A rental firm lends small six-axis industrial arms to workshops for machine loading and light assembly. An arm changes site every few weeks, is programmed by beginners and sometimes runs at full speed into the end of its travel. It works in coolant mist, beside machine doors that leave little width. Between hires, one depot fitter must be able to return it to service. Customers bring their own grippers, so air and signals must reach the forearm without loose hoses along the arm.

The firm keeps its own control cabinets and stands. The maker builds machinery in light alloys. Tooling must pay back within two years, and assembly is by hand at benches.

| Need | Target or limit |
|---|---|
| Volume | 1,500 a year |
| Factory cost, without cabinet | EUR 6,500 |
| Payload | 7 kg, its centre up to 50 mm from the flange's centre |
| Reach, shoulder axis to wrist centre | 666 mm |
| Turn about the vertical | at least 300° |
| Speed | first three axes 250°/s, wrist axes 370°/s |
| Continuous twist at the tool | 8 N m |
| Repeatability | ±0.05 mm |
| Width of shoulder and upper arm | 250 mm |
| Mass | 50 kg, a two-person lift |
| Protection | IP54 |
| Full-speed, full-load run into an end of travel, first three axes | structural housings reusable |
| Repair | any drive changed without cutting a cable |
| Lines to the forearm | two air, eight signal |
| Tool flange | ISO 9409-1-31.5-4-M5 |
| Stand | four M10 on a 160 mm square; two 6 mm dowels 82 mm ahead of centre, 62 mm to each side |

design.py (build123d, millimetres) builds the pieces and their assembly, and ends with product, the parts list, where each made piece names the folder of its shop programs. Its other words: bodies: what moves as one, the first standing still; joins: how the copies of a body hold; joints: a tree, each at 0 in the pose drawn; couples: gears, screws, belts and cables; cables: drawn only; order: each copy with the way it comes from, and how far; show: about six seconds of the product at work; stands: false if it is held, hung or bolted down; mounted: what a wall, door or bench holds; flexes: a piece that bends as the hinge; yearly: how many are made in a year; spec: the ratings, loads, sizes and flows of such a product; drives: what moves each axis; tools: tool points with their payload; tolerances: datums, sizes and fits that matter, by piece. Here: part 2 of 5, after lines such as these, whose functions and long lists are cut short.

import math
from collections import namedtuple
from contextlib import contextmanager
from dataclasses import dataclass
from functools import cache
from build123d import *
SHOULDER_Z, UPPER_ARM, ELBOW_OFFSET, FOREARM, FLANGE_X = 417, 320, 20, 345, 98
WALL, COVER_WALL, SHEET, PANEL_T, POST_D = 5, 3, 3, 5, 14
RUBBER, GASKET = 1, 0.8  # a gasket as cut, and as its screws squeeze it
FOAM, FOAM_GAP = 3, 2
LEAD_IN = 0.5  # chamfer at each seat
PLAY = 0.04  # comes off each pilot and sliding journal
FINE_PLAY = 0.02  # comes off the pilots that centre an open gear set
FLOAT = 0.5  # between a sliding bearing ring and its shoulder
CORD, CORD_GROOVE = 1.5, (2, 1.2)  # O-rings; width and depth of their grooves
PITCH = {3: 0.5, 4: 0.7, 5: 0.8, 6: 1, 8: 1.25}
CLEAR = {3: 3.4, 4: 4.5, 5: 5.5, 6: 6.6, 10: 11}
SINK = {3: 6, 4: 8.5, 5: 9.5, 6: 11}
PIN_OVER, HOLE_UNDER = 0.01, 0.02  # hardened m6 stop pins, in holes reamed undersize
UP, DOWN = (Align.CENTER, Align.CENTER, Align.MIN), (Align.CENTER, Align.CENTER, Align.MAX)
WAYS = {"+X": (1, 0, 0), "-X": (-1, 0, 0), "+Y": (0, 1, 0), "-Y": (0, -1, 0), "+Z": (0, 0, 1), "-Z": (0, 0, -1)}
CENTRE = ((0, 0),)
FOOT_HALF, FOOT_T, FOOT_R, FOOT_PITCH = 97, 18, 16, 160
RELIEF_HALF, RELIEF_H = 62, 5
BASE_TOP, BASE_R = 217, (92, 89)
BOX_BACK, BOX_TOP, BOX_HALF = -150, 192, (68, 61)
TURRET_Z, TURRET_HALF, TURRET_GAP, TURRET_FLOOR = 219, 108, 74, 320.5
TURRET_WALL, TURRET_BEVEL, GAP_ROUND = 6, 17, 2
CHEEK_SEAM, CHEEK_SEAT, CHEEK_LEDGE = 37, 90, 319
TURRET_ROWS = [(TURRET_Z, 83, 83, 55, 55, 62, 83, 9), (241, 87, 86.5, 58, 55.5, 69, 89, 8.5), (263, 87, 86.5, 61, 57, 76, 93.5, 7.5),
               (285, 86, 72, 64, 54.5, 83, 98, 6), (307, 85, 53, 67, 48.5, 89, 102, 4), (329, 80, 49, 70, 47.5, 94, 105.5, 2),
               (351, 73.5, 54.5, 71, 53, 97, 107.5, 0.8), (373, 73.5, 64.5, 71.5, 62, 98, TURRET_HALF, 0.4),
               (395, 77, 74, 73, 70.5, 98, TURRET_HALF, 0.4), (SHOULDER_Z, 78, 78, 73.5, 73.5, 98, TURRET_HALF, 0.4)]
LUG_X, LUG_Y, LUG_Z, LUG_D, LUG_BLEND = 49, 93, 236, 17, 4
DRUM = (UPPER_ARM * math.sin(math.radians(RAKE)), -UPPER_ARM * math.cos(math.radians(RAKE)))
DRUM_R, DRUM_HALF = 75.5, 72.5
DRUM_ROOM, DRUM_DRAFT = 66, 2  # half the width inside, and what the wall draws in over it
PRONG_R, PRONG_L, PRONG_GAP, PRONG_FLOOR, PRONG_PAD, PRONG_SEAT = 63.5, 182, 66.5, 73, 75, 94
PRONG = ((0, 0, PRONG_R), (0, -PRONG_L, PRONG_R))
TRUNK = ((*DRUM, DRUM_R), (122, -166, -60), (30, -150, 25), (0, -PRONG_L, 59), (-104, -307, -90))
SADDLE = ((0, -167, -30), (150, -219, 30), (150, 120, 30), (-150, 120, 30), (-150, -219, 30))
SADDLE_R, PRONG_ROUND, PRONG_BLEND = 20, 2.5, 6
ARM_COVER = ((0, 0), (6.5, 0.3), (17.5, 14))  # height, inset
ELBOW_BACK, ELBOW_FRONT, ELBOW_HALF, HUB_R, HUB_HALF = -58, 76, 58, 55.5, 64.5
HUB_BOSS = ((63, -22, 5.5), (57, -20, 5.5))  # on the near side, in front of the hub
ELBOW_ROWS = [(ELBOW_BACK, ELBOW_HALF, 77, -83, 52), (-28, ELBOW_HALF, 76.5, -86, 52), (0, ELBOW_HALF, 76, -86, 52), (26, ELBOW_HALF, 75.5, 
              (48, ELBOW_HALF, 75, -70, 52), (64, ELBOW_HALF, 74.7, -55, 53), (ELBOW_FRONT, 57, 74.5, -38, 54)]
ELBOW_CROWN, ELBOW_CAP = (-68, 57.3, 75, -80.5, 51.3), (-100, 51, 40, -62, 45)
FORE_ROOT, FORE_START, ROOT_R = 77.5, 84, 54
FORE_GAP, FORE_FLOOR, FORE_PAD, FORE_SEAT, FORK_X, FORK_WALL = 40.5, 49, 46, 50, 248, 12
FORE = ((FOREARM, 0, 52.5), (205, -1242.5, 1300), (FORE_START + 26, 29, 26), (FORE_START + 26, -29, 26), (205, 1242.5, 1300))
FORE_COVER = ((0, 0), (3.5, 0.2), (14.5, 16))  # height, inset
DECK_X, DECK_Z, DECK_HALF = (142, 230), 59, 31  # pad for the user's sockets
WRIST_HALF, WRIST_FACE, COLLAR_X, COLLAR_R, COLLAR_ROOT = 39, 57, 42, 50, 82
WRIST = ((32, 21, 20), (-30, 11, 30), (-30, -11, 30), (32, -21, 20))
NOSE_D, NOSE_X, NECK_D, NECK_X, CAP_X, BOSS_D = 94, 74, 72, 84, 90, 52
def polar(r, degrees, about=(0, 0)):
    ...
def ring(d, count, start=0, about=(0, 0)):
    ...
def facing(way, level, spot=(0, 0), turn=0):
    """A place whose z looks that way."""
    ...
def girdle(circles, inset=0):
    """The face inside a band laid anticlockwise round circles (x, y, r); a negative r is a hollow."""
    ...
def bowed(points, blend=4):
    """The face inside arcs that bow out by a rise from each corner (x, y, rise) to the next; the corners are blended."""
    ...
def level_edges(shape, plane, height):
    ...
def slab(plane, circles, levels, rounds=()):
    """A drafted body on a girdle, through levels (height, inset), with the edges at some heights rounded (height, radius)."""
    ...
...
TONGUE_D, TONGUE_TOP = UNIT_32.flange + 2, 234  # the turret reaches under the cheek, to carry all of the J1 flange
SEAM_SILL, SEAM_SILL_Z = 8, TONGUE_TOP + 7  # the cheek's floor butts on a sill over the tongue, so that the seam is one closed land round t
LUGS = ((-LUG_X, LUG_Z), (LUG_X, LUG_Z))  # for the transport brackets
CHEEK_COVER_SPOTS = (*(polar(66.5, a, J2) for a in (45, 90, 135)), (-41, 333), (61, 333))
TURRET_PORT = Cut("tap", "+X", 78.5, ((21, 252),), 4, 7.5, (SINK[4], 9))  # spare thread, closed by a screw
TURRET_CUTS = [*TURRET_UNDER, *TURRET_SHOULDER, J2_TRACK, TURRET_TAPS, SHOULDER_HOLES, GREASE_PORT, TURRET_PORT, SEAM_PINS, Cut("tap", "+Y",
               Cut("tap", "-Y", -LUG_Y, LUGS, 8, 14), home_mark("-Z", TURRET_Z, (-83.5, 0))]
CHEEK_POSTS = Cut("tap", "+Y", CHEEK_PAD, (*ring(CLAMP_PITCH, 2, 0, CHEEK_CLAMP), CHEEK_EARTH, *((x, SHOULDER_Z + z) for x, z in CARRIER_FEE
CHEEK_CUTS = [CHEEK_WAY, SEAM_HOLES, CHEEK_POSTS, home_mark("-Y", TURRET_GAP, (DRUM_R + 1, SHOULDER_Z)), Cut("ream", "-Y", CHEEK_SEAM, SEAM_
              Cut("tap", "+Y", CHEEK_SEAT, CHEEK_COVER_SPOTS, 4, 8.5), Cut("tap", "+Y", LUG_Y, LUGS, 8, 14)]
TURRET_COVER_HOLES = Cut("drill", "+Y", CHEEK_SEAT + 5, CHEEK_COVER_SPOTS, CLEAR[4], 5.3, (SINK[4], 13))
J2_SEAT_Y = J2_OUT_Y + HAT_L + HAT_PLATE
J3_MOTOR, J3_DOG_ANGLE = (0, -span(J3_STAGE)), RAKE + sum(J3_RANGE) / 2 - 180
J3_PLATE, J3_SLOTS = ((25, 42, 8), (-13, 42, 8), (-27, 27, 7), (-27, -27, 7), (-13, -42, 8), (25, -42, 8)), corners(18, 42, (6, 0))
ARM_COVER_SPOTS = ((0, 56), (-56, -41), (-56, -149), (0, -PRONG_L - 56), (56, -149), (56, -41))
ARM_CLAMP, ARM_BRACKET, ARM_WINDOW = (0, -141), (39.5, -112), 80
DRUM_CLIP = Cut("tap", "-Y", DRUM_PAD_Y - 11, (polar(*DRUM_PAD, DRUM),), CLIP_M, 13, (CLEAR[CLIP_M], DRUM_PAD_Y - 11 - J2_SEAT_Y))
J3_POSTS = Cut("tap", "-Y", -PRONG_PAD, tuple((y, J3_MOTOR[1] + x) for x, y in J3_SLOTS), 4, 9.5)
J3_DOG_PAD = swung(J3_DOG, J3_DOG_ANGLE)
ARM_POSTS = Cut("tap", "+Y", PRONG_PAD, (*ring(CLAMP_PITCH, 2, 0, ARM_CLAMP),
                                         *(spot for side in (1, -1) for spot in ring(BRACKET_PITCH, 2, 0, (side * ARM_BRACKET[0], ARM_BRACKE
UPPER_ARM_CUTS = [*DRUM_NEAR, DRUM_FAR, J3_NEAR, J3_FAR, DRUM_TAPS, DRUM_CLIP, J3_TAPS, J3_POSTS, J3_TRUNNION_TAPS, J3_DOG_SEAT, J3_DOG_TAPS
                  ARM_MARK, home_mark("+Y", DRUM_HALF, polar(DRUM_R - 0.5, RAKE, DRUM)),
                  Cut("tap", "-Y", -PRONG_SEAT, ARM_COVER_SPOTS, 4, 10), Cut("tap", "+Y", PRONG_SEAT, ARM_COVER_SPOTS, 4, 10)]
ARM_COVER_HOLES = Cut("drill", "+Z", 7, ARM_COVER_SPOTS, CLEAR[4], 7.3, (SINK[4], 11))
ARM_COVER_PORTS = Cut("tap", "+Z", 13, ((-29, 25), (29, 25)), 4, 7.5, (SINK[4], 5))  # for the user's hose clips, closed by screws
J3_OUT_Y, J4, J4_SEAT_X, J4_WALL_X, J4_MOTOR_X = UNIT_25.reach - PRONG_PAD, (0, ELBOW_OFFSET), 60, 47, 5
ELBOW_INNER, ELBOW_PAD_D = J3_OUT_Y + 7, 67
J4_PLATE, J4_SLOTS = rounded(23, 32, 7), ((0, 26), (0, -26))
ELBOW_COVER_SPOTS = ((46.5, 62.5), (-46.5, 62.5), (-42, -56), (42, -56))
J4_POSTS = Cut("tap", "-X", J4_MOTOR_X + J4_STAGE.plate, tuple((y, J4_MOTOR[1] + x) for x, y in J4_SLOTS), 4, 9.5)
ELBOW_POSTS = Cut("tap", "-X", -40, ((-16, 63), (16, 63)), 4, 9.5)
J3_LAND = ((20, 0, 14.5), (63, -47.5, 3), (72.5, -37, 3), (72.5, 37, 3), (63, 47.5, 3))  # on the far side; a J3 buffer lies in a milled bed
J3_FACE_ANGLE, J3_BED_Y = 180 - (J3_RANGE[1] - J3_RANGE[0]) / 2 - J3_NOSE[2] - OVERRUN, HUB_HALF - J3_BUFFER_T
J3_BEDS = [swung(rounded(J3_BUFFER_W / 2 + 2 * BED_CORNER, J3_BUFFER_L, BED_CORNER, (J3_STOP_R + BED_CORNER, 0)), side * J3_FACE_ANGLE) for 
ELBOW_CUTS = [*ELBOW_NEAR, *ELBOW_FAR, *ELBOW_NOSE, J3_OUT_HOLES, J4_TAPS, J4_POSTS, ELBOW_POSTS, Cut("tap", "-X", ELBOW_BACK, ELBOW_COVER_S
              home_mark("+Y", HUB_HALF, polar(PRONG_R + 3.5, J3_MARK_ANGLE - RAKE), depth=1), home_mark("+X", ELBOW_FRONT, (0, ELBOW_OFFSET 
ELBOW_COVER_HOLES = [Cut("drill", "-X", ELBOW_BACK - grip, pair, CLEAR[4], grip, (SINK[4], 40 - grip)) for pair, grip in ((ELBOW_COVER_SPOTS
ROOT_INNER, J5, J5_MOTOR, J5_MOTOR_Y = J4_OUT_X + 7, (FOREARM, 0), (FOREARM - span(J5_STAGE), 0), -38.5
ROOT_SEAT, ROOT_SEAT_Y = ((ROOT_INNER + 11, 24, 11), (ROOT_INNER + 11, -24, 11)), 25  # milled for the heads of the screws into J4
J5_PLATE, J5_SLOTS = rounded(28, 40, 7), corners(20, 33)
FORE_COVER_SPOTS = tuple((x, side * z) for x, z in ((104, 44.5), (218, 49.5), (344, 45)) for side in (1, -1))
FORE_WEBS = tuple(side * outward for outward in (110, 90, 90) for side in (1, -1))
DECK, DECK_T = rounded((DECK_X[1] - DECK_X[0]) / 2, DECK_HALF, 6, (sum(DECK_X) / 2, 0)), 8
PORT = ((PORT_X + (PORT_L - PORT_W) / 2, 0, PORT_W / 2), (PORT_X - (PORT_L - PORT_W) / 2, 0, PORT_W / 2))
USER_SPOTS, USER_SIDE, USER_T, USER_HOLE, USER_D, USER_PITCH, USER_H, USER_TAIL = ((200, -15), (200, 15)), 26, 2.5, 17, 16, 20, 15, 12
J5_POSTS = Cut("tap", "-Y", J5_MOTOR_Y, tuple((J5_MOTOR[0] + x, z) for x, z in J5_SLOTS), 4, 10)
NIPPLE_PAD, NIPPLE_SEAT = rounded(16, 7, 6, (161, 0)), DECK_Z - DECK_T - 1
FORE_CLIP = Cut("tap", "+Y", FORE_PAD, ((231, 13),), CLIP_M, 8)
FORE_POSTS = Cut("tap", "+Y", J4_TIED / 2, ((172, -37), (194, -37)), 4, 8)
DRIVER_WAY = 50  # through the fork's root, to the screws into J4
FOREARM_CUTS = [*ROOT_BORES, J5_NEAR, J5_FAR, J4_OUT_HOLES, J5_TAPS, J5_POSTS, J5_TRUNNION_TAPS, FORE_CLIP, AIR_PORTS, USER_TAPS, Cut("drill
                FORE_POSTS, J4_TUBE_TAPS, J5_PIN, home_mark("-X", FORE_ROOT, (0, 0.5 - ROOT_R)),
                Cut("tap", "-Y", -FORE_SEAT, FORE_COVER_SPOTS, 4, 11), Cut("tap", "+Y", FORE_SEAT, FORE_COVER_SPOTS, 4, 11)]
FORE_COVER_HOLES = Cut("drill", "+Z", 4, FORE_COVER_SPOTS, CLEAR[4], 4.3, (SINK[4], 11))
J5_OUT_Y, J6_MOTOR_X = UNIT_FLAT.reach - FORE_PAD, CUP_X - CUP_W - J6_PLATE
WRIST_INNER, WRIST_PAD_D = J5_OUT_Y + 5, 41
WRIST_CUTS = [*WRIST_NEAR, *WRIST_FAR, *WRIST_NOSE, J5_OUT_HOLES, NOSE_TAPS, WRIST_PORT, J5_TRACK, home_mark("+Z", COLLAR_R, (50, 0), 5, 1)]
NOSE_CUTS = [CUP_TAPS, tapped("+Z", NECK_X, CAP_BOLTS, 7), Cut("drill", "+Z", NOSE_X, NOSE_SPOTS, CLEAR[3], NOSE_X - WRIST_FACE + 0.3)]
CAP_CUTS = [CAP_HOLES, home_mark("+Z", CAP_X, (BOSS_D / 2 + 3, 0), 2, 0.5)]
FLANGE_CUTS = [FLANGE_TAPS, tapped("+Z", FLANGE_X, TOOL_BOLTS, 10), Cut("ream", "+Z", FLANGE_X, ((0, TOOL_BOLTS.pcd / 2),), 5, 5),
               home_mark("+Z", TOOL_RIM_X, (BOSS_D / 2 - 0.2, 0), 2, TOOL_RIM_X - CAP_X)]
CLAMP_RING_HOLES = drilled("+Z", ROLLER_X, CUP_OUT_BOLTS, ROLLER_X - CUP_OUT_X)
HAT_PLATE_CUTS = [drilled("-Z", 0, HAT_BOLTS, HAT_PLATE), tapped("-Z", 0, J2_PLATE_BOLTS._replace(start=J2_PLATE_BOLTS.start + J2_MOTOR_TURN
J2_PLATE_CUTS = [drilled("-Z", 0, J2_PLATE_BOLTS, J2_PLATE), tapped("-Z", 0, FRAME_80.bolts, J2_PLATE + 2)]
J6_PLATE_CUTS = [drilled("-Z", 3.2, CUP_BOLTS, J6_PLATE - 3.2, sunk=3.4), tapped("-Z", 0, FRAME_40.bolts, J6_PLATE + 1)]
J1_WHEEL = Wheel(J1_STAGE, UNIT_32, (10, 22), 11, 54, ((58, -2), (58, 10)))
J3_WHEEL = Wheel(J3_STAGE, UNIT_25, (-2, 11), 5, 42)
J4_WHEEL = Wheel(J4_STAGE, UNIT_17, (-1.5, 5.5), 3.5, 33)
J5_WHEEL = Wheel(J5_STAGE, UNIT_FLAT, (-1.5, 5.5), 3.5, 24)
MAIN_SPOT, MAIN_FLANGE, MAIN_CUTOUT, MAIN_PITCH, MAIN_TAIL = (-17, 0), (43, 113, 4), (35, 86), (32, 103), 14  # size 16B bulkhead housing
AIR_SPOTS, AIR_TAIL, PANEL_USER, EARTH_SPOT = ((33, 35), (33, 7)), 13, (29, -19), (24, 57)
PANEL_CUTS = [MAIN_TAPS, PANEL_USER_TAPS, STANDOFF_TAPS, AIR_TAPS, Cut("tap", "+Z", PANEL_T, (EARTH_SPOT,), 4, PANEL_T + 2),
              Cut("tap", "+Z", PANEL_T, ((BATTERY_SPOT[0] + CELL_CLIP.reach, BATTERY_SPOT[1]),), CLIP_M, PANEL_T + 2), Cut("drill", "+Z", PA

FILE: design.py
# Elbow socket plate: x is the elbow's z, and y its y. The harness passes it in two lanes, and is tied to a tab in each
J3_LANE, J4_LANE = (-36, 31), (46, -32)
ELBOW_TABS = (Pos(J3_LANE[0] + J3_BUNDLE / 2, J3_LANE[1]) * Rot(0, 0, 180), Pos(J4_LANE[0], J4_LANE[1] + J4_BUNDLE / 2) * Rot(0, 0, -90))
ELBOW_PLATE = ((68, -21), (68, 28), (59, 44), (50, 44), (44, 50), (-23, 50), (-23, 14), (27, 14), (33, -8), (38, -21))
ELBOW_WINDOWS = {"user": (USER_WAY, (46, -1)), "J5 power": (POWER_WAY, (45, 15)), "J6 power": (POWER_WAY, (45, 33)), "J5 encoder": (ENCODER_WAY, (18, 24)),
                 "J4 power": (POWER_WAY, (18, 40)), "J6 encoder": (ENCODER_WAY, (-6, 21.5)), "J4 encoder": (ENCODER_WAY, (-6, 42))}

# Forearm socket plate: x is the forearm's x, and y its z. Its finger lies along J4, with a neck for the tie
FORE_TIE_X = 146
FORE_PLATE = ((96, -20), (96, -42), (100, -47), (200, -47), (200, -30), (170, -24), (170, 6), (137, 6), (137, -6), (158, -6), (158, -17), (100, -17))
FORE_WINDOWS = {"J6 encoder": (ENCODER_WAY, (104, -32)), "J6 power": (POWER_WAY, (120, -32)), "J5 power": (POWER_WAY, (138, -32)), "J5 encoder": (ENCODER_WAY, (154, -32))}


# ================================================================ outer shapes of the links
@cache
def base_skin():
    """The back of the box leans here; make_base cuts it upright."""
    with BuildPart() as box:
        for z, back, half in ((0, BOX_BACK - 4, BOX_HALF[0]), (BOX_TOP, BOX_BACK - 0.5, BOX_HALF[1])):
            with BuildSketch(Plane.XY.offset(z)):
                Rectangle(-back, 2 * half, align=(Align.MAX, Align.CENTER))
        loft(ruled=True)
        fillet(box.edges().group_by(Axis.Z)[-1].sort_by(Axis.X)[0], 18)
        fillet([e for e in box.edges() if abs(e.center().Y) > 50 and e.center().Z > 1 and e.center().X < -1], 8)
    with BuildPart() as base:
        Cone(*BASE_R, BASE_TOP, align=UP, rotation=(0, 0, 180))
        fillet(level_edges(base.part, Plane.XY, BASE_TOP), 1)
        add(box.part)
        fillet([e for e in base.edges(Select.NEW) if e.center().Z > 1], 10)
        add(slab(Plane.XY, rounded(FOOT_HALF, FOOT_HALF, FOOT_R), ((0, 0), (FOOT_T, 0.5)), [(FOOT_T, 1.5)]))
        fillet(base.edges(Select.NEW).filter_by(lambda e: abs(e.center().Z - FOOT_T) < 1e-3), 3)
    return base.part


def turret_section(row, inset):
    z, front, back, nose, tail, corner, side, crown = row
    front, back, nose, tail, corner, side = (size - inset for size in (front, back, nose, tail, corner + inset / 2, side))
    bevel, edge = TURRET_BEVEL - 0.7 * inset, side - crown
    return Plane.XY.offset(z) * bowed([(nose, -corner, front - nose), (nose, corner, 0.7), (nose - bevel, edge, crown), (bevel - tail, edge, 0.7),
                                       (-tail, corner, back - tail), (-tail, -corner, 0.7), (bevel - tail, -edge, crown), (nose - bevel, -edge, 0.7)])


@cache
def turret_form(inset=0):
    """A bowl that grows from the round of the base into a barrel about J2."""
    sections = [turret_section(row, inset) for row in TURRET_ROWS]
    with BuildPart() as form:
        loft(sections)
        revolve(sections[-1].split(Plane.YZ), Axis((0, 0, SHOULDER_Z), (0, -1, 0)), 180)
    return form.part


def turret_gap(side=0, floor=0):
    """The room of the drum between the cheeks; its floor falls away behind"""
    z = TURRET_FLOOR - floor
    outline = ((0, z - 40, -40), (130, z + 20, 20), (130, 560, 20), (-150, 560, 20), (-150, z - 92, 20))
    half = TURRET_GAP + side
    return slab(Plane.XZ, outline, ((-half, 0), (half, 0)), [(-half, 7 + floor), (half, 7 + floor)])


@cache
def shoulder_skin():
    with BuildPart() as fork:
        add(turret_form())
        for way in ("+Y", "-Y"):
            with Locations([facing(way, -LUG_Y * sum(WAYS[way]), spot) for spot in LUGS]):
                Cone(LUG_D / 2, LUG_D / 2 + 1.5, 40, align=UP)
            fillet(fork.edges(Select.NEW), LUG_BLEND)
        add(turret_gap(), mode=Mode.SUBTRACT)
        fillet(fork.edges(Select.NEW), GAP_ROUND)
    return fork.part


def tongue(grow=0):
    return posts("+Z", TURRET_Z - grow, TONGUE_TOP + grow, CENTRE, TONGUE_D + 2 * grow)[0]


@cache
def turret_skin():
    with BuildPart() as turret:
        add(shoulder_skin())
        add(block(y=(CHEEK_SEAM, 200)), mode=Mode.SUBTRACT)
        add(tongue())
    return turret.part


@cache
def cheek_skin():
    with BuildPart() as cheek:
        add(shoulder_skin())
        add(block(y=(-200, CHEEK_SEAM)), mode=Mode.SUBTRACT)
        add(block(y=(CHEEK_SEAT, 200), z=(CHEEK_LEDGE, 600)), mode=Mode.SUBTRACT)
        journal, end = SHOULDER_BEARING[0] - PLAY, DRUM_HALF - SHOULDER_BEARING[2]
        with Locations(facing("+Y", 0, J2)):  # trunnion
            add(turned([(0, end), *pilot_end(journal, end, -1), (journal, DRUM_HALF), (CHEEK_SHOULDER, DRUM_HALF), (CHEEK_SHOULDER, CHEEK_FLOOR), (0, CHEEK_FLOOR)]))
    return cheek.part


@cache
def turret_cover_skin():
    with BuildPart() as cover:
        add(turret_form())
        add(block(y=(-200, CHEEK_SEAT + GASKET)), mode=Mode.SUBTRACT)
        split(bisect_by=Plane((0, (CHEEK_SEAT + TURRET_HALF) / 2, CHEEK_LEDGE + FOAM_GAP)).rotated((1.5, 0, 0)))
    return cover.part


def saddle(grow=0):
    """The room of the elbow between the prongs."""
    half = PRONG_GAP + grow
    return slab(Plane.XZ, SADDLE, ((-half, -grow), (half, -grow)), [(-half, SADDLE_R + grow), (half, SADDLE_R + grow)])


def beside_trunk(side):
    """What is cut from one side of the trunk: it leaves a blend that runs into the prong's wall."""
    low, high = side * DRUM_HALF, side * (DRUM_HALF + 13)
    with BuildPart() as waste:
        add(block(y=(-low, -side * 200)))
        add(slab(Plane.XZ, PRONG, ((low, -0.4), (high, 3.5))), mode=Mode.SUBTRACT)
        fillet(level_edges(waste.part, Plane.XZ, high), 4)
        fillet([edge for edge in level_edges(waste.part, Plane.XZ, low) if edge.length < 2 * PRONG_L], PRONG_BLEND)
    return waste.part


@cache
def upper_arm_skin():
    with BuildPart() as trunk:
        add(slab(Plane.XZ, TRUNK, ((56 - 2 * DRUM_HALF, 1.5), (-56, -1.5), (0, -2.5), (56, -1.5), (2 * DRUM_HALF - 56, 1.5))))
        for side in (1, -1):
            add(beside_trunk(side), mode=Mode.SUBTRACT)
            fillet(trunk.edges(Select.NEW), 1.5)
        add(saddle(), mode=Mode.SUBTRACT)
    with BuildPart() as arm:
        add(slab(Plane.XZ, PRONG, ((-PRONG_SEAT, 0), (0, -1.7), (PRONG_SEAT, 0))))
        add(saddle(), mode=Mode.SUBTRACT)
        fillet(arm.edges(Select.NEW), PRONG_ROUND)
        add(trunk.part)
    return arm.part


def elbow_outline(row):
    x, half, top, bottom, r = row
    return ((half - 9, top - 17, 9), (half - 17, top - 10.5, 9), (0, top - 300, 300), (17 - half, top - 10.5, 9), (9 - half, top - 17, 9),
            (r - half, bottom + r, r), (half - r, bottom + r, r))


def elbow_section(row, inset=0, shift=0):
    return Plane.YZ.offset(row[0] + shift) * girdle(elbow_outline(row), inset)


@cache
def elbow_skin():
    with BuildPart() as elbow:
        loft([elbow_section(row) for row in ELBOW_ROWS])
        fillet(level_edges(elbow.part, Plane.YZ, ELBOW_FRONT), 3)
        with Locations(facing("+Y", 0, turn=-90)):
            add(turned([(0, -HUB_HALF), (2 * HUB_R - 1.4, -HUB_HALF), (2 * HUB_R + 1, 0), (2 * HUB_R - 1.4, HUB_HALF), (0, HUB_HALF)]))
        add(slab(Plane.XZ, J3_LAND, ((-HUB_HALF, 1.2), (0, 0))))
        add(slab(Plane.XZ, HUB_BOSS, ((15, 0), (HUB_HALF, 0.9)), [(HUB_HALF, 1.5)]))
    return elbow.part


@cache
def elbow_cover_skin():
    with BuildPart() as cover:
        loft([elbow_section(ELBOW_ROWS[0], shift=-GASKET), elbow_section(ELBOW_CROWN), elbow_section(ELBOW_CAP)], ruled=True)
        fillet(level_edges(cover.part, Plane.YZ, ELBOW_CAP[0]), 6)
    return cover.part


def fork_gap():
    with BuildPart() as gap:
        with BuildSketch():
            with Locations((FORK_X, 0)):
                RectangleRounded(200, 2 * FORE_GAP, 8, align=(Align.MIN, Align.CENTER))
        extrude(amount=80, both=True)
    return gap.part


@cache
def forearm_skin():
    with BuildPart() as fore:
        add(posts("+X", FORE_ROOT, FORE_START + 26, CENTRE, 2 * ROOT_R))
        add([block(x=(FORE_START - 0.5, 200), y=(side * FORE_SEAT, side * 99)) for side in (1, -1)], mode=Mode.SUBTRACT)
        add(slab(Plane.XZ, FORE, ((-FORE_SEAT, 0), (0, -0.9), (FORE_SEAT, 0))))
        add(slab(Plane.XY, DECK, ((DECK_Z - 5, -2), (DECK_Z, 0))))
        add(fork_gap(), mode=Mode.SUBTRACT)
    return fore.part


@cache
def wrist_skin():
    with BuildPart() as wrist:
        with Locations(facing("+X", 0)):
            add(turned([(0, COLLAR_X - 12), (COLLAR_ROOT - 1, COLLAR_X - 12), (COLLAR_ROOT, COLLAR_X - 1), (2 * COLLAR_R, COLLAR_X + 1), (2 * COLLAR_R, WRIST_FACE), (0, WRIST_FACE)]))
        for x, radius in ((COLLAR_X - 1, 8), (COLLAR_X + 1, 2)):
            fillet(level_edges(wrist.part, Plane.YZ, x), radius)
        add(block(y=(-WRIST_HALF, WRIST_HALF)), mode=Mode.INTERSECT)
        add(slab(Plane.XZ, WRIST, ((-WRIST_HALF, 6), (-27, 0), (0, -0.7), (27, 0), (WRIST_HALF, 6)), [(-27, 20), (27, 20)]))
    return wrist.part


@cache
def arm_cover_skin():
    return slab(Plane.XY, PRONG, ARM_COVER, [(ARM_COVER[1][0], 6), (ARM_COVER[2][0], 10)])


@cache
def forearm_cover_skin():
    return slab(Plane.XY, FORE, FORE_COVER, [(FORE_COVER[1][0], 4), (FORE_COVER[2][0], 8)])

# ================================================================ rooms inside the castings, with their bosses and pads but without small fillets
@cache
def base_room():
    with BuildPart() as room:
        add(turned([(0, -1), (154, -1), (154, 22), (2 * (BASE_R[0] - WALL) - 1, 28), (2 * (BASE_R[1] - WALL), LEDGE_Z - 11), (160, LEDGE_Z - 7), (0, LEDGE_Z - 7)]))
        add(slab(Plane.XY, rounded(52, 49, 8, (-82, 0)), ((-1, 0), (30, 0))))
        with BuildSketch(Plane.XY.offset(SILL_Z - 1)):
            add(girdle(rounded(60, BOX_HALF[0] - WALL - 1, 6, (BOX_BACK + 67, 0))))
        with BuildSketch(Plane.XY.offset(BOX_TOP - 16)):
            add(girdle(rounded(60, BOX_HALF[1] - WALL + 0.5, 6, (BOX_BACK + 67, 0))))
        with BuildSketch(Plane.XY.offset(BOX_TOP - WALL)):
            add(girdle(rounded(60, BOX_HALF[1] - WALL - 2, 6, (BOX_BACK + 77, 0))))
        loft(ruled=True)
        add(turned([(0, DECK_UNDER), (DECK_PAD_D, DECK_UNDER), (DECK_PAD_D, DECK_UNDER + 1), (112, DECK_UNDER + 1), (128, DECK_UNDER + 6), (142, LEDGE_Z - 10), (150, LEDGE_Z - 7),
                    (168, LEDGE_Z - 7), (178, LEDGE_Z - 2), (178, BOX_TOP), (0, BOX_TOP)]), mode=Mode.SUBTRACT)
        add(posts("+Z", J1_POSTS.level, BOX_TOP, J1_POSTS.spots, POST_D) + posts("+Z", BASE_POSTS.level, BOX_TOP, BASE_POSTS.spots, POST_D - 2), mode=Mode.SUBTRACT)
        with BuildSketch(Plane.XY.offset(J1_TRACK.floor - TRACK_WALL)):  # the bed of the stop's track runs into the outer wall
            add(sector(J1_BUFFER.r + TRACK_WALL, J1_BUFFER.track + 4 * TRACK_WALL, BLOCK_HALF + J1_BUFFER.angle + 8, TRACK_WALL))
        extrude(amount=J1_BUFFER.deep + TRACK_WALL, mode=Mode.SUBTRACT)
    return room.part


@cache
def shoulder_room():
    with BuildPart() as room:
        add(turret_form(TURRET_WALL))
        add(turret_gap(CHEEK_FLOOR - TURRET_GAP, TURRET_WALL), mode=Mode.SUBTRACT)
        add(block(z=(0, TONGUE_TOP)), mode=Mode.SUBTRACT)
        add(webbed(Plane.XZ.offset(-CHEEK_SEAM), -SEAM_BOSS, SEAM_BOSS, SEAM_SPOTS, 22, SEAM_WEBS), mode=Mode.SUBTRACT)
        add(posts("+Y", CHEEK_SEAM, 120, SEAM_SPOTS, 21) + posts("+Y", CHEEK_SEAM - 14, CHEEK_SEAM + 14, SEAM_DOWELS, 22), mode=Mode.SUBTRACT)
    return room.part


@cache
def turret_room():
    with BuildPart() as room:
        add(shoulder_room())
        add(block(y=(-200, CHEEK_SEAM + 1), z=(0, 368)), mode=Mode.INTERSECT)
        add(block(y=(CHEEK_SEAM - SEAM_SILL, 200), z=(0, SEAM_SILL_Z)), mode=Mode.SUBTRACT)
        add(posts("+Y", -120, 0, (J2,), HAT_D + 10), mode=Mode.SUBTRACT)
        add(turned([(0, TURRET_Z), (72, TURRET_Z), (68, TONGUE_TOP + 3), (46, TONGUE_TOP + 5), (44, TUBE_TOP), (0, TUBE_TOP)]), mode=Mode.SUBTRACT)
        add(posts("+X", TURRET_PORT.below(12), 100, TURRET_PORT.spots, 15), mode=Mode.SUBTRACT)
    return room.part


@cache
def cheek_room():
    with BuildPart() as room:
        add(shoulder_room())
        add(block(y=(CHEEK_SEAM - 1, 200), z=(SEAM_SILL_Z, 600)), mode=Mode.INTERSECT)
        add(block(y=(CHEEK_SEAT + 1, 200), z=(CHEEK_LEDGE + 1, 600)), mode=Mode.SUBTRACT)
        add(posts("+Y", TURRET_GAP, 100, CHEEK_COVER_SPOTS, 12), mode=Mode.SUBTRACT)
        add(posts("+Y", TURRET_GAP, CHEEK_PAD, CHEEK_POSTS.spots, POST_D), mode=Mode.SUBTRACT)
    return room.part


@cache
def upper_arm_room():
    with BuildPart() as room:
        add(slab(Plane.XZ, TRUNK, ((-DRUM_ROOM, WALL), (0, WALL - DRUM_DRAFT), (DRUM_ROOM, WALL)), [(-DRUM_ROOM, 4), (DRUM_ROOM, 4)]))
        add(saddle(WALL), mode=Mode.SUBTRACT)
        with Locations(facing("+Y", 0, DRUM)):
            add(turned([(119, -80), (170, -80), (156, -60), (151, J2_SEAT_Y + 20), (119, J2_SEAT_Y + 18)]), mode=Mode.SUBTRACT)
            add(turned([(0, 56), (156, 56), (166, 80), (0, 80)]), mode=Mode.SUBTRACT)
        add(posts("+Y", J2_SEAT_Y - 2, DRUM_PAD_Y, DRUM_CLIP.spots, DRUM_PAD_D), mode=Mode.SUBTRACT)
        for side in (1, -1):
            add(slab(Plane.XZ, PRONG, ((side * PRONG_FLOOR, WALL), (side * (PRONG_SEAT + 1), WALL)), [(side * PRONG_FLOOR, 2)]))
            add(posts("+Y", -side * 70, -side * 100, ARM_COVER_SPOTS, 10), mode=Mode.SUBTRACT)
        add(posts("+Y", -70, -PRONG_PAD, CENTRE, UNIT_25.flange - 2) + posts("+Y", 70, PRONG_PAD, CENTRE, ELBOW_TRUNNION.flange), mode=Mode.SUBTRACT)
        add(posts("+Y", -61, -PRONG_PAD, J3_POSTS.spots, POST_D) + posts("+Y", 70, PRONG_PAD, ARM_POSTS.spots, POST_D - 2), mode=Mode.SUBTRACT)
        add(slab(Plane.XZ, J3_DOG_PAD, ((-PRONG_PAD, -J3_PAD_RIM), (-70, -J3_PAD_RIM))), mode=Mode.SUBTRACT)
        add(slab(Plane.XZ, rounded(33, 36.5, 14, (0, J3_MOTOR[1] + 3.5)), ((58, 0), (80, 0))).cut(saddle(WALL - 1)))  # the J3 motor's window
        add(posts("+Y", 58, 80, (J3_MOTOR,), ARM_WINDOW))  # the harness's window
    return room.part


@cache
def elbow_room():
    with BuildPart() as room:
        loft([elbow_section(row, WALL + 0.5, -1) for row in ELBOW_ROWS])
        add(block(x=(J4_WALL_X, 100)), mode=Mode.SUBTRACT)
        add(posts("+Y", -70, ELBOW_INNER - 1, CENTRE, 104) + posts("+Y", 51, 70, CENTRE, 106), mode=Mode.SUBTRACT)
        add(posts("+Y", -60, ELBOW_INNER, CENTRE, ELBOW_PAD_D), mode=Mode.SUBTRACT)
        add(posts("+X", -70, ELBOW_BACK + 14, ELBOW_COVER_SPOTS, 13), mode=Mode.SUBTRACT)
        for y, z in ELBOW_POSTS.spots:
            add(slab(Plane.YZ, ((y, z, 5.5), (y, z + 18, 7)), ((ELBOW_POSTS.level, 0), (ELBOW_POSTS.level + 15, 0))), mode=Mode.SUBTRACT)
        add(posts("+X", J4_POSTS.level, J4_WALL_X + 1, J4_POSTS.spots, POST_D), mode=Mode.SUBTRACT)
    return room.part


@cache
def forearm_room():
    with BuildPart() as room:
        add(slab(Plane.XZ, FORE, ((-FORE_SEAT - 1, WALL - 0.5), (FORE_SEAT + 1, WALL - 0.5))))
        add(slab(Plane.XY, rounded(110, FORE_FLOOR, 12, (FORK_X - FORK_WALL + 110, 0)), ((-70, 0), (70, 0))), mode=Mode.SUBTRACT)
        add(posts("+X", FORK_X - FORK_WALL - 1, FORK_X, CENTRE, DRIVER_WAY))
        with BuildPart(mode=Mode.SUBTRACT):  # the wall that carries the J5 motor
            add(block(x=(J5_MOTOR[0] - 38, FORK_X), y=(J5_MOTOR_Y + 1, J5_MOTOR_Y + 7)))
            add(posts("+Y", J5_MOTOR_Y, J5_MOTOR_Y + 8, J5_POSTS.spots, POST_D))
            add(slab(Plane.XZ, rounded(27, 23, 5, (J5_MOTOR[0] - 4, 0)), ((0, 0), (60, 0))), mode=Mode.SUBTRACT)
        add(slab(Plane.XY, DECK, ((DECK_Z - DECK_T, 1), (DECK_Z, 0))), mode=Mode.SUBTRACT)
        add(slab(Plane.XY, NIPPLE_PAD, ((NIPPLE_SEAT, 0), (DECK_Z, 0))), mode=Mode.SUBTRACT)
        add(posts("+Y", FORE_CLIP.floor - 4, FORE_CLIP.level, FORE_CLIP.spots, POST_D), mode=Mode.SUBTRACT)
        for x, z in FORE_POSTS.spots:
            add(slab(Plane.XZ, ((x, z, 5.5), (x, z - 22, 7)), ((-FORE_POSTS.level, 0), (13 - FORE_POSTS.level, 0))), mode=Mode.SUBTRACT)
        add(posts("+Y", -FORE_PAD, -FORE_SEAT, (J5,), UNIT_FLAT.flange + 0.6) + posts("+Y", FORE_PAD, FORE_SEAT, (J5,), WRIST_TRUNNION.flange + 0.6))
        add(slab(Plane.XZ, PORT, ((-60, -COVER_WALL), (60, -COVER_WALL))), mode=Mode.SUBTRACT)
        for side in (1, -1):
            add(webbed(Plane.XZ, side * 34, side * 60, FORE_COVER_SPOTS, 10, FORE_WEBS), mode=Mode.SUBTRACT)
    return room.part


@cache
def wrist_room():
    with BuildPart() as room:
        add(slab(Plane.XZ, ((20, 26, 14), *WRIST[1:3], (20, -26, 14)), ((-29, WALL), (1 - WRIST_INNER, WALL)), [(-29, 5), (1 - WRIST_INNER, 3)]))
        add(posts("+Y", -30, WRIST_INNER, CENTRE, WRIST_PAD_D), mode=Mode.SUBTRACT)
        add(slab(Plane.YZ, rounded(25.5, 22, 6, (3, 0)), ((20, 0), (J6_MOTOR_X + 3, 0))))
    return room.part


def cover_bosses(way, level, places, d, height):
    """Bosses that widen toward the cover's crown, for draft."""
    return [Solid.make_cone(d / 2, d / 2 + 0.04 * height, height, Plane(facing(way, level, spot, 17))) for spot in places]


@cache
def arm_cover_room():
    with BuildPart() as room:
        top = ARM_COVER[2][0] - COVER_WALL
        add(slab(Plane.XY, PRONG, ((-1, COVER_WALL + 0.5), (5.5, COVER_WALL + 0.9), (top, ARM_COVER[2][1] + 1.3)), [(5.5, 3), (top, 7)]))
        add(cover_bosses("+Z", -2, ARM_COVER_SPOTS, 13, 20) + cover_bosses("+Z", 2, ARM_COVER_PORTS.spots, 12, 16), mode=Mode.SUBTRACT)
    return room.part


@cache
def forearm_cover_room():
    with BuildPart() as room:
        top = FORE_COVER[2][0] - COVER_WALL
        add(slab(Plane.XY, FORE, ((-1, COVER_WALL + 0.5), (2.4, COVER_WALL + 0.8), (top, FORE_COVER[2][1] + 1.1)), [(2.4, 2), (top, 5)]))
        add(cover_bosses("+Z", -2, FORE_COVER_SPOTS, 11, 16), mode=Mode.SUBTRACT)
        add(slab(Plane.XY, PORT, ((-2, -COVER_WALL), (16, -COVER_WALL - 0.8))), mode=Mode.SUBTRACT)
    return room.part


def port_way():
    """The passage through the forearm cover, flared outward."""
    top = FORE_COVER[2][0]
    return slab(Plane.XY, PORT, ((-3, 0.1), (top - 1.5, -0.5), (top + 0.5, -2.5)))


@cache
def elbow_cover_room():
    with BuildPart() as room:
        loft([elbow_section(ELBOW_ROWS[0], COVER_WALL + 0.7, 1 - GASKET), elbow_section(ELBOW_CROWN, COVER_WALL + 1),
              elbow_section(ELBOW_CAP, COVER_WALL, COVER_WALL)], ruled=True)
        fillet(level_edges(room.part, Plane.YZ, ELBOW_CAP[0] + COVER_WALL), 3)
        add(cover_bosses("-X", ELBOW_BACK + 2, ELBOW_COVER_SPOTS, 16, 46), mode=Mode.SUBTRACT)
    return room.part


@cache
def turret_cover_room():
    with BuildPart() as room:
        add(turret_form(COVER_WALL + 0.5))
        add(block(y=(-200, CHEEK_SEAT + GASKET - 1)), mode=Mode.SUBTRACT)
        split(bisect_by=Plane((0, CHEEK_SEAT, CHEEK_LEDGE - 4)).rotated((3, 0, 0)))  # open below, where the harness comes up
        add(cover_bosses("+Y", CHEEK_SEAT - 2, CHEEK_COVER_SPOTS, 14, 22), mode=Mode.SUBTRACT)
    return room.part


# ================================================================ castings
def casting(skin, hollows, cuts):
    with BuildPart() as shell:
        add(skin)
        for hollow in hollows:
            add(hollow, mode=Mode.SUBTRACT)
    return machined(shell.part, cuts)


def bottom_outline(grow=0):
    with BuildSketch() as outline:
        Circle(BOTTOM_R + grow)
        add(girdle(BOTTOM_TAIL, -grow))
    return outline.sketch


def base_window():
    return slab(Plane(facing("+X", BOX_BACK, (0, PANEL_Z))), WINDOW, ((-1, 0), (8, 0)))


def make_base():
    milled = [block(x=(-RELIEF_HALF, RELIEF_HALF), z=(-1, RELIEF_H)), extrude(bottom_outline(0.5), RECESS_Z)]
    return casting(base_skin(), [base_room(), block(x=(-200, BOX_BACK)), base_window(), *milled], BASE_CUTS)


def make_turret():
    return casting(turret_skin(), [turret_room()], TURRET_CUTS)


def make_turret_cheek():
    return casting(cheek_skin(), [cheek_room(), tongue(1)], CHEEK_CUTS)


@cache
def make_turret_cover():
    return casting(turret_cover_skin(), [turret_cover_room()], [TURRET_COVER_HOLES])


def make_upper_arm():
    return casting(upper_arm_skin(), [upper_arm_room()], UPPER_ARM_CUTS)


@cache
def make_arm_cover():
    return casting(arm_cover_skin(), [arm_cover_room()], [ARM_COVER_HOLES, ARM_COVER_PORTS])


def make_elbow():
    milled = [slab(Plane.XZ, bed, ((-HUB_HALF - 1, 0), (-J3_BED_Y, 0))) for bed in J3_BEDS]
    return casting(elbow_skin(), [elbow_room(), *milled], ELBOW_CUTS)


@cache
def make_elbow_cover():
    return casting(elbow_cover_skin(), [elbow_cover_room()], ELBOW_COVER_HOLES)


def make_forearm():
    milled = [slab(Plane.XZ, PORT, ((-60, 0), (60, 0))), slab(Plane.XZ, ROOT_SEAT, ((-ROOT_SEAT_Y, 0), (60, 0)))]
    return casting(forearm_skin(), [forearm_room(), *milled], FOREARM_CUTS)


@cache
def make_forearm_cover():
    return casting(forearm_cover_skin(), [forearm_cover_room(), port_way()], [FORE_COVER_HOLES])


def make_wrist():
    return casting(wrist_skin(), [wrist_room()], WRIST_CUTS)


# ================================================================ turned pieces: each has an outer and an inner line (diameter, z), both with z rising
def pilot_end(d, z, way):
    """The two points of a lead-in on the end of a shaft; way is 1 at the upper end."""
    return [(d, z - way * LEAD_IN), (d - 2 * LEAD_IN, z)][::way]


def mouth(d, z, way):
    """The two points of a lead-in at the mouth of a bore; way is 1 at the upper end."""
    return [(d, z - way * LEAD_IN), (d + 2 * LEAD_IN, z)][::way]


def pilot_seat(frame, way):
    """The seat of a motor's pilot from below, as far as the bore that goes on."""
    pilot, deep = frame.pilot
    return [*mouth(pilot, 0, -1), (pilot, deep + 0.3), (way, deep + 0.3)]


def sealed_bore(frame, seal, top):
    """A motor's pilot from below, and a shaft seal's seat from above."""
    bore, d, width = seal
    way = (bore + d) // 2
    return [*pilot_seat(frame, way), (way, top - width), (d, top - width), *mouth(d, top, 1)]


NOSE_LINES = ([*pilot_end(SPIGOT_D - PLAY, SPIGOT_X, -1), (SPIGOT_D - PLAY, WRIST_FACE), *pilot_end(NOSE_D, WRIST_FACE, -1), *pilot_end(NOSE_D, NOSE_X, 1),
               (NECK_D, NOSE_X), *pilot_end(NECK_D, NECK_X - CAP_NIP, 1)],
              [*mouth(CUP_D, SPIGOT_X, -1), (CUP_D, CUP_X), (CUP_ROOM, CUP_X), (CUP_ROOM, ROLLER_X), (FLANGE_BEARING[1], ROLLER_X), *mouth(FLANGE_BEARING[1], NECK_X - CAP_NIP, 1)])
CAP_LINES = ([*pilot_end(FLANGE_BEARING[1] - PLAY, NECK_X - 1, -1), (FLANGE_BEARING[1] - PLAY, NECK_X), (NECK_D, NECK_X), *pilot_end(NECK_D, CAP_X, 1)],
             [(47, NECK_X - 1), (47, CAP_X - FLANGE_SEAL[2]), (FLANGE_SEAL[1], CAP_X - FLANGE_SEAL[2]), *mouth(FLANGE_SEAL[1], CAP_X, 1)])
# The flange's spigot passes the clamp ring and centres the flexspline; it is turned with the bearing's journal
FLANGE_LINES = ([*pilot_end(CUP_BORE - FINE_PLAY, CUP_OUT_X - CUP_FLOOR, -1), (CUP_BORE - FINE_PLAY, ROLLER_X), *pilot_end(JOURNAL_D, ROLLER_X, -1),
                 (JOURNAL_D, NECK_X - 1), *pilot_end(FLANGE_SEAL[0], NECK_X - 1, -1), (FLANGE_SEAL[0], CAP_X + 0.5),
                 (BOSS_D, CAP_X + 0.5), *pilot_end(BOSS_D, TOOL_RIM_X, 1), (TOOL_RIM, TOOL_RIM_X), *pilot_end(TOOL_RIM, FLANGE_X, 1)],
                [(0, CUP_OUT_X - CUP_FLOOR), (0, FLANGE_X - 6), (TOOL_RECESS, FLANGE_X - 6), (TOOL_RECESS, FLANGE_X - 2), (TOOL_RECESS + 4, FLANGE_X)])
CLAMP_RING_LINES = ([*pilot_end(38, CUP_OUT_X, -1), (38, ROLLER_X)], [(CUP_BORE + 0.5, CUP_OUT_X), (CUP_BORE + 0.5, ROLLER_X)])
HAT_PLATE_LINES = ([*pilot_end(HAT_D - 0.3, 0, -1), (HAT_D - 0.3, HAT_PLATE), (HAT_PILOT - FINE_PLAY, HAT_PLATE), *pilot_end(HAT_PILOT - FINE_PLAY, HAT_PLATE + 2, 1)],
                   [(J2_PLATE_PILOT + 2, 0), (J2_PLATE_PILOT, 1), (J2_PLATE_PILOT, HAT_PLATE + 2)])
J2_PLATE_TOP, J2_GROOVE_Z = J2_PLATE + HAT_PLATE, J2_PLATE + 4.5
J2_PLATE_LINES = ([*pilot_end(J2_PLATE_D, 0, -1), (J2_PLATE_D, J2_PLATE), (J2_PLATE_PILOT - FINE_PLAY, J2_PLATE), *pilot_end(J2_PLATE_PILOT - FINE_PLAY, J2_PLATE_TOP, 1)],
                  sealed_bore(FRAME_80, HAT_SEAL, J2_PLATE_TOP))
J4_TUBE_LINES = ([(J4_TUBE[1] - 0.6, -J4_TUBE[2]), (J4_TUBE[1] - PLAY, 0.3 - J4_TUBE[2]), (J4_TUBE[1] - PLAY, 0), (J4_TUBE_FLANGE[0], 0), *pilot_end(*J4_TUBE_FLANGE, 1),
                  (J4_TUBE[1] - PLAY, J4_TUBE_FLANGE[1]), (J4_TUBE[1] - PLAY, J4_TUBE_FRONT - 0.3), (J4_TUBE[1] - 0.6, J4_TUBE_FRONT)],
                 [(J4_TUBE[0], -J4_TUBE[2]), (J4_TUBE[0], J4_TUBE_FRONT)])
J6_PLATE_LINES = ([*pilot_end(SPIGOT_D - 1, 0, -1), (SPIGOT_D - 1, J6_PLATE + 3)],
                  [*pilot_seat(FRAME_40, CUP_SEAL[1]), *mouth(CUP_SEAL[1], J6_SEAL_Z, 1), (CUP_ROOM, J6_SEAL_Z), (CUP_ROOM, J6_PLATE),
                   (CUP_D, J6_PLATE), *mouth(CUP_D, J6_PLATE + 3, 1)])


def trunnion_lines(t):
    end, journal = -t.reach - t.bearing[2], t.bearing[0] - PLAY
    return ([*pilot_end(journal, end, -1), (journal, FLOAT - t.reach), (t.shoulder, FLOAT - t.reach), (t.shoulder, -t.wall), *pilot_end(t.pilot - PLAY, -t.wall, -1),
             (t.pilot - PLAY, 0), (t.flange, 0), *pilot_end(t.flange, t.thick, 1)],
            [(t.bore + 2, end), (t.bore, end + 1), (t.bore, t.thick - 3), (t.bore + 6, t.thick)])


def trunnion_holes(t):
    return drilled("+Z", t.thick - t.sunk, t.bolts, t.thick - t.sunk, sunk=t.sunk)


def tip_d(belt, teeth):
    return 2 * (pitch_r(belt, teeth) - belt.land)


def wheel_lines(wheel):
    """The blank, with stock over the teeth."""
    d, (start, end), unit = round(tip_d(wheel.stage.belt, wheel.stage.large) + 0.4, 1), wheel.teeth, wheel.unit
    outer = [*wheel.hub, (d, start), (d, end)]
    return outer, [*mouth(unit.shaft, outer[0][1], -1), (unit.shaft, 0), (unit.bore, 0), (unit.bore, wheel.web), (wheel.recess, wheel.web), (wheel.recess, end)]


def wheel_holes(wheel):
    return drilled("-Z", 0, wheel.unit.in_bolts, wheel.web)


def lathe_blank(lines):
    return turned([*lines[0], *lines[1][::-1]])


def toothed(belt, teeth):
    """The circles of a pulley's outline: at each groove a rounded tip, the hollow of its bottom, and another tip."""
    r = tip_d(belt, teeth) / 2
    side = math.degrees(math.asin(belt.mouth / (r - belt.tip)))
    groove = ((r - belt.tip, -side, belt.tip), (r - belt.depth + belt.bottom, 0, -belt.bottom), (r - belt.tip, side, belt.tip))
    return tuple((*polar(at, 360 * k / teeth + turn), radius) for k in range(teeth) for at, turn, radius in groove)


def reducer_pulley(wheel):
    with BuildPart() as pulley:
        add(lathe_blank(wheel_lines(wheel)))
        with BuildSketch(Plane.XY.offset(wheel.teeth[0])):
            Circle(tip_d(wheel.stage.belt, wheel.stage.large))
            add(girdle(toothed(wheel.stage.belt, wheel.stage.large)), mode=Mode.SUBTRACT)
        extrude(amount=wheel.teeth[1] - wheel.teeth[0], mode=Mode.SUBTRACT)
    return machined(pulley.part, [wheel_holes(wheel)])


def make_j1_pulley():
    return reducer_pulley(J1_WHEEL)

def make_j3_pulley():
    return reducer_pulley(J3_WHEEL)


def make_j4_pulley():
    return reducer_pulley(J4_WHEEL)


def make_j5_pulley():
    return reducer_pulley(J5_WHEEL)


def make_elbow_trunnion():
    return machined(lathe_blank(trunnion_lines(ELBOW_TRUNNION)), [trunnion_holes(ELBOW_TRUNNION)])


def make_wrist_trunnion():
    return machined(lathe_blank(trunnion_lines(WRIST_TRUNNION)), [trunnion_holes(WRIST_TRUNNION)])


def make_j6_housing():
    with BuildPart() as housing:
        add(lathe_blank(NOSE_LINES))
        add(block(x=(-WRIST_HALF, WRIST_HALF)), mode=Mode.INTERSECT)
    return machined(housing.part, NOSE_CUTS)


def make_j6_cap():
    return machined(lathe_blank(CAP_LINES), CAP_CUTS)


def make_tool_flange():
    return machined(lathe_blank(FLANGE_LINES), FLANGE_CUTS)


def make_clamp_ring():
    return machined(lathe_blank(CLAMP_RING_LINES), [CLAMP_RING_HOLES])


def make_j2_reducer_plate():
    return machined(lathe_blank(HAT_PLATE_LINES), HAT_PLATE_CUTS)


def make_j2_motor_plate():
    width, depth = CORD_GROOVE
    with BuildPart() as plate:
        add(lathe_blank(J2_PLATE_LINES))
        with Locations((0, 0, J2_GROOVE_Z - width / 2)):
            add(sleeve(J2_PLATE_PILOT - 2 * depth, J2_PLATE_D, width), mode=Mode.SUBTRACT)
    return machined(plate.part, J2_PLATE_CUTS)


def make_j6_motor_plate():
    return machined(lathe_blank(J6_PLATE_LINES), J6_PLATE_CUTS)


def sleeve(bore, d, length):
    with BuildPart() as tube:
        Cylinder(d / 2, length, align=UP)
        Hole(bore / 2)
    return tube.part


def snap_grooves(tube, start, end):
    """The grooves for a tube's two bushes: outside, root, middle and width of each."""
    d, inset = tube[1], SNAP_LAND + SNAP_W / 2
    return [(d, d - 2 * SNAP_DEPTH[tube], level, SNAP_W) for level in (start + inset, end - inset)]


def grooved(blank, grooves):
    with BuildPart() as tube:
        add(blank)
        for d, root, level, width in grooves:
            with Locations((0, 0, level - width / 2)):
                add(sleeve(root, d + 1, width), mode=Mode.SUBTRACT)
    return tube.part


J1_TUBE_GROOVES, J4_TUBE_GROOVES = snap_grooves(J1_TUBE, 0, J1_TUBE[2]), snap_grooves(J4_TUBE, -J4_TUBE[2], J4_TUBE_FRONT)


def make_j1_cable_tube():
    return grooved(sleeve(*J1_TUBE), J1_TUBE_GROOVES)


J4_TUBE_HOLES = drilled("+Z", J4_TUBE_FLANGE[1], J4_TUBE_BOLTS, J4_TUBE_FLANGE[1])


def make_j4_cable_tube():
    return machined(grooved(lathe_blank(J4_TUBE_LINES), J4_TUBE_GROOVES), [J4_TUBE_HOLES])


# ================================================================ stops of J1, J2 and J3: the origin is on the joint's axis
def dog_outline(dog):
    return sector(dog.r, dog.width, dog.half)


def dog_cuts(dog):
    return [Cut("pocket", "+Z", dog.thick, DOG_SPOTS, dog.room, dog.thick - dog.grip), Cut("drill", "+Z", dog.grip, DOG_SPOTS, CLEAR[HAT_BOLTS.m], dog.grip + 0.3),
            Cut("ream", "+Z", dog.thick, dowel_spots(dog), dog.pin - HOLE_UNDER, dog.thick + 0.5)]


def make_j1_stop_dog():
    with BuildPart() as dog:
        extrude(dog_outline(J1_DOG), J1_DOG.thick)
        extrude(sector(*DOG_NOSE), J1_DOG.thick + DOG_NOSE_H)
    return machined(dog.part, dog_cuts(J1_DOG))


def make_j2_stop_dog():
    with BuildPart() as dog:
        extrude(dog_outline(J2_DOG), J2_DOG.thick)
    return machined(dog.part, dog_cuts(J2_DOG))


J3_DOG_HOLES = Cut("drill", "-Z", -J3_DOG_GRIP, J3_DOG_SPOTS, CLEAR[J3_DOG_M], J3_DOG_GRIP + 0.3, (SINK[J3_DOG_M], J3_DOG_T - J3_DOG_GRIP))


def make_j3_stop_dog():
    """Its flange seats on z = 0."""
    with BuildPart() as dog:
        extrude(girdle(J3_DOG), J3_DOG_T, dir=WAYS["-Z"])
        with Locations((J3_STOP_R, 0)):
            Cylinder((J3_PLUG_D - PLAY) / 2, J3_PLUG_H, align=UP)
        extrude(sector(*J3_NOSE, J3_NOSE_CORNER), J3_PLUG_H + J3_NOSE_H)
    return machined(dog.part, [J3_DOG_HOLES])


def block_outline():
    return sector(J1_BUFFER.r, BLOCK_W, BLOCK_HALF, 1)


def make_j1_stop_block():
    with BuildPart() as stop:
        extrude(block_outline(), BLOCK_H)
        extrude(sector(*BLOCK_LUG), BLOCK_H + DOG_NOSE_H)
    return stop.part


def track_buffer(buffer):
    """Its flat face lies on y = 0, and its round end in the track's end."""
    with BuildPart() as pad:
        with BuildSketch():
            SlotArc(Edge.make_circle(buffer.r, start_angle=-5, end_angle=buffer.angle - math.degrees(buffer.width / 2 / buffer.r)), buffer.width)
            split(bisect_by=Plane.ZX)
        extrude(amount=buffer.high)
    return pad.part


def make_j1_buffer():
    return track_buffer(J1_BUFFER)


def make_j2_buffer():
    (start, end), width = WAIST, J2_BUFFER.width
    with BuildPart() as pad:
        add(track_buffer(J2_BUFFER))
        with BuildSketch():
            for side in (1, -1):
                add(sector(J2_BUFFER.r + side * (WAIST_W + width) / 2, width, (end - start) / 2), rotation=(start + end) / 2)
        extrude(amount=J2_BUFFER.high, mode=Mode.SUBTRACT)
    return pad.part


J3_BUFFER_HOLE = Cut("drill", "+Z", J3_BUFFER_T - J3_BUFFER_SINK, (J3_BUFFER_SPOT,), CLEAR[J3_BUFFER_M], J3_BUFFER_T - J3_BUFFER_SINK + 0.3, (SINK[J3_BUFFER_M], J3_BUFFER_SINK))


def make_j3_buffer():
    """The face that the dog meets lies on y = 0."""
    with BuildPart() as pad:
        with Locations((J3_STOP_R, J3_BUFFER_L / 2)):
            Box(J3_BUFFER_W, J3_BUFFER_L, J3_BUFFER_T, align=UP)
    return machined(pad.part, [J3_BUFFER_HOLE])


# ================================================================ motor plates: the motor's face lies on z = 0, and x points to the reducer
def plate_cuts(stage):
    bolts = stage.frame.bolts
    return [Cut("seat", "-Z", 0, CENTRE, stage.frame.pilot[0], stage.plate + 0.5), tapped("-Z", 0, bolts, stage.plate + 2 * PITCH[bolts.m])]


Plate = namedtuple("Plate", "thick outline cuts slots m", defaults=(4,))
PLATES = {"J1 motor plate": Plate(J1_STAGE.plate, J1_PLATE, [*plate_cuts(J1_STAGE), J1_ANGLE], J1_SLOTS, J1_POSTS.d),
          "J3 motor plate": Plate(J3_STAGE.plate, J3_PLATE, plate_cuts(J3_STAGE), J3_SLOTS),
          "J4 motor plate": Plate(J4_STAGE.plate, J4_PLATE, plate_cuts(J4_STAGE), J4_SLOTS),
          "J5 motor plate": Plate(J5_STAGE.plate, J5_PLATE, plate_cuts(J5_STAGE), J5_SLOTS)}


def milled_plate(kind):
    with BuildPart() as plate:
        with BuildSketch():
            add(girdle(kind.outline))
            for slot in kind.slots:
                with Locations(slot):
                    SlotCenterToCenter(SLIDE, CLEAR[kind.m], mode=Mode.SUBTRACT)
        extrude(amount=kind.thick)
    return machined(plate.part, kind.cuts)


def make_j1_motor_plate():
    return milled_plate(PLATES["J1 motor plate"])


def make_j3_motor_plate():
    return milled_plate(PLATES["J3 motor plate"])


def make_j4_motor_plate():
    return milled_plate(PLATES["J4 motor plate"])


def make_j5_motor_plate():
    return milled_plate(PLATES["J5 motor plate"])


# ================================================================ sheet pieces, gaskets and the board
def rear_plate_outline():
    with BuildSketch() as outline:
        add(girdle(PANEL))
        with Locations(MAIN_SPOT):
            RectangleRounded(*MAIN_CUTOUT, 2, mode=Mode.SUBTRACT)
        with Locations(PANEL_USER):
            Circle(USER_HOLE / 2, mode=Mode.SUBTRACT)
    return outline.sketch


def make_rear_plate():
    with BuildPart() as plate:
        extrude(rear_plate_outline(), PANEL_T)
    return machined(plate.part, PANEL_CUTS)


def flat_piece(outline, window, holes, thickness):
    with BuildPart() as piece:
        with BuildSketch():
            add(outline)
            if window:
                add(window, mode=Mode.SUBTRACT)
            for spot in holes:
                with Locations(spot):
                    Circle(CLEAR[4] / 2, mode=Mode.SUBTRACT)
        extrude(amount=thickness)
    return piece.part


def make_bottom_plate():
    return flat_piece(bottom_outline(), None, BOTTOM_SPOTS, SHEET)


def make_bottom_gasket():
    return flat_piece(bottom_outline(), bottom_outline(-10), BOTTOM_SPOTS, RUBBER)


def make_rear_gasket():
    return flat_piece(girdle(PANEL), girdle(WINDOW), PANEL_SPOTS, RUBBER)


def make_port_gasket():
    return flat_piece(girdle(PORT, -COVER_WALL), girdle(PORT), (), RUBBER)


def cover_gasket(cover, seat):
    """It has the outline of the cover's rim."""
    rim = cover.moved(seat.inverse()).faces().filter_by(Plane.XY).group_by(Axis.Z, tol_digits=2)[0].sort_by(SortBy.AREA)[-1]
    return flat_piece(rim, None, (), RUBBER)


def make_arm_gasket():
    return cover_gasket(make_arm_cover(), Location())


def make_forearm_gasket():
    return cover_gasket(make_forearm_cover(), Location())


def make_elbow_gasket():
    return cover_gasket(make_elbow_cover(), facing("-X", ELBOW_BACK - GASKET))


def make_turret_gasket():
    return cover_gasket(make_turret_cover(), facing("+Y", CHEEK_SEAT + GASKET))


def make_foam_tape():
    """It follows the turret cover's lower edge, and is drawn at its free thickness."""
    with BuildPart() as tape:
        extrude(make_turret_cover().split(Plane.XY.offset(CHEEK_LEDGE + (FOAM_GAP + FOAM) / 2)).faces().sort_by(Axis.Z)[0], FOAM)
    return tape.part


def sheet_angle(width, height, foot=ANGLE_FOOT, radius=ANGLE_T):
    """The foot lies on z = 0, and the upright's outer face on x = 0."""
    mid = ANGLE_T / 2
    with BuildPart() as angle:
        with BuildSketch(Plane.XZ):
            with BuildLine():
                FilletPolyline((-foot, mid), (-mid, mid), (-mid, height), radius=radius + mid)
            trace(line_width=ANGLE_T)
        extrude(amount=width / 2, both=True)
    return angle.part


def tie_notches():
    """They leave a neck on a strip that runs along x."""
    with BuildSketch() as notches:
        with GridLocations(0, ANGLE_NECK[0] + ANGLE_W / 2, 1, 2):
            Rectangle(ANGLE_NECK[1], ANGLE_W / 2)
    return notches.sketch


def tie_tab(foot):
    """The harness runs along z, against the face at x = 0."""
    with BuildPart() as tab:
        add(sheet_angle(ANGLE_W, ANGLE_H, foot))
        extrude(facing("+X", 0, (0, TIE_Z), 90) * tie_notches(), -ANGLE_T, mode=Mode.SUBTRACT)
    return tab.part


def make_harness_angle():
    with BuildPart() as angle:
        add(tie_tab(ANGLE_FOOT))
        with Locations((-ANGLE_HOLE, 0)):
            Hole(CLEAR[4] / 2)
    return angle.part


def socket_windows(windows, turn=0):
    with BuildSketch() as openings:
        for kind, spot in windows.values():
            with Locations(spot):
                Rectangle(kind.width + WINDOW_PLAY, kind.length + 2 * SOCKET_EAR + WINDOW_PLAY, rotation=turn)
    return openings.sketch


def bracket_cutouts():
    """Two windows, and the corner that clears the arm cover."""
    with BuildSketch() as cutouts:
        add(socket_windows(BRACKET_WINDOWS))
        with Locations((BRACKET_W / 2, BRACKET_H)):
            RegularPolygon(BRACKET_CORNER, 4)
    return cutouts.sketch


def make_socket_bracket():
    with BuildPart() as bracket:
        add(sheet_angle(BRACKET_W, BRACKET_H))
        extrude(Plane.YZ * bracket_cutouts(), -ANGLE_T, mode=Mode.SUBTRACT)
        with Locations(*ring(BRACKET_PITCH, 2, 90, (-ANGLE_HOLE, 0))):
            Hole(CLEAR[4] / 2)
    return bracket.part


def socket_panel(outline, windows, holes, turn=0):
    with BuildSketch() as panel:
        Polygon(*outline, align=None)
        fillet(panel.vertices(), 2)
        add(socket_windows(windows, turn), mode=Mode.SUBTRACT)
        with Locations(*holes):
            Circle(CLEAR[4] / 2, mode=Mode.SUBTRACT)
    return panel.sketch


def elbow_panel():
    return socket_panel(ELBOW_PLATE, ELBOW_WINDOWS, [spot[::-1] for spot in ELBOW_POSTS.spots], 90)


def make_elbow_socket_plate():
    with BuildPart() as plate:
        extrude(elbow_panel(), ANGLE_T)
        with Locations(*ELBOW_TABS):
            add(tie_tab(3 * ANGLE_T))
    return plate.part


def make_forearm_socket_plate():
    with BuildPart() as plate:
        with BuildSketch():
            add(socket_panel(FORE_PLATE, FORE_WINDOWS, FORE_POSTS.spots))
            with Locations((FORE_TIE_X, 0)):
                add(tie_notches(), mode=Mode.SUBTRACT)
        extrude(amount=ANGLE_T)
    return plate.part


CARRIER_BENDS = Pos(0, CARRIER_BRIDGE[1]) * Rot(0, 0, 90), Rot(0, 0, LOOP_START) * Pos(LOOP_R - J2_TIED / 2, 0)
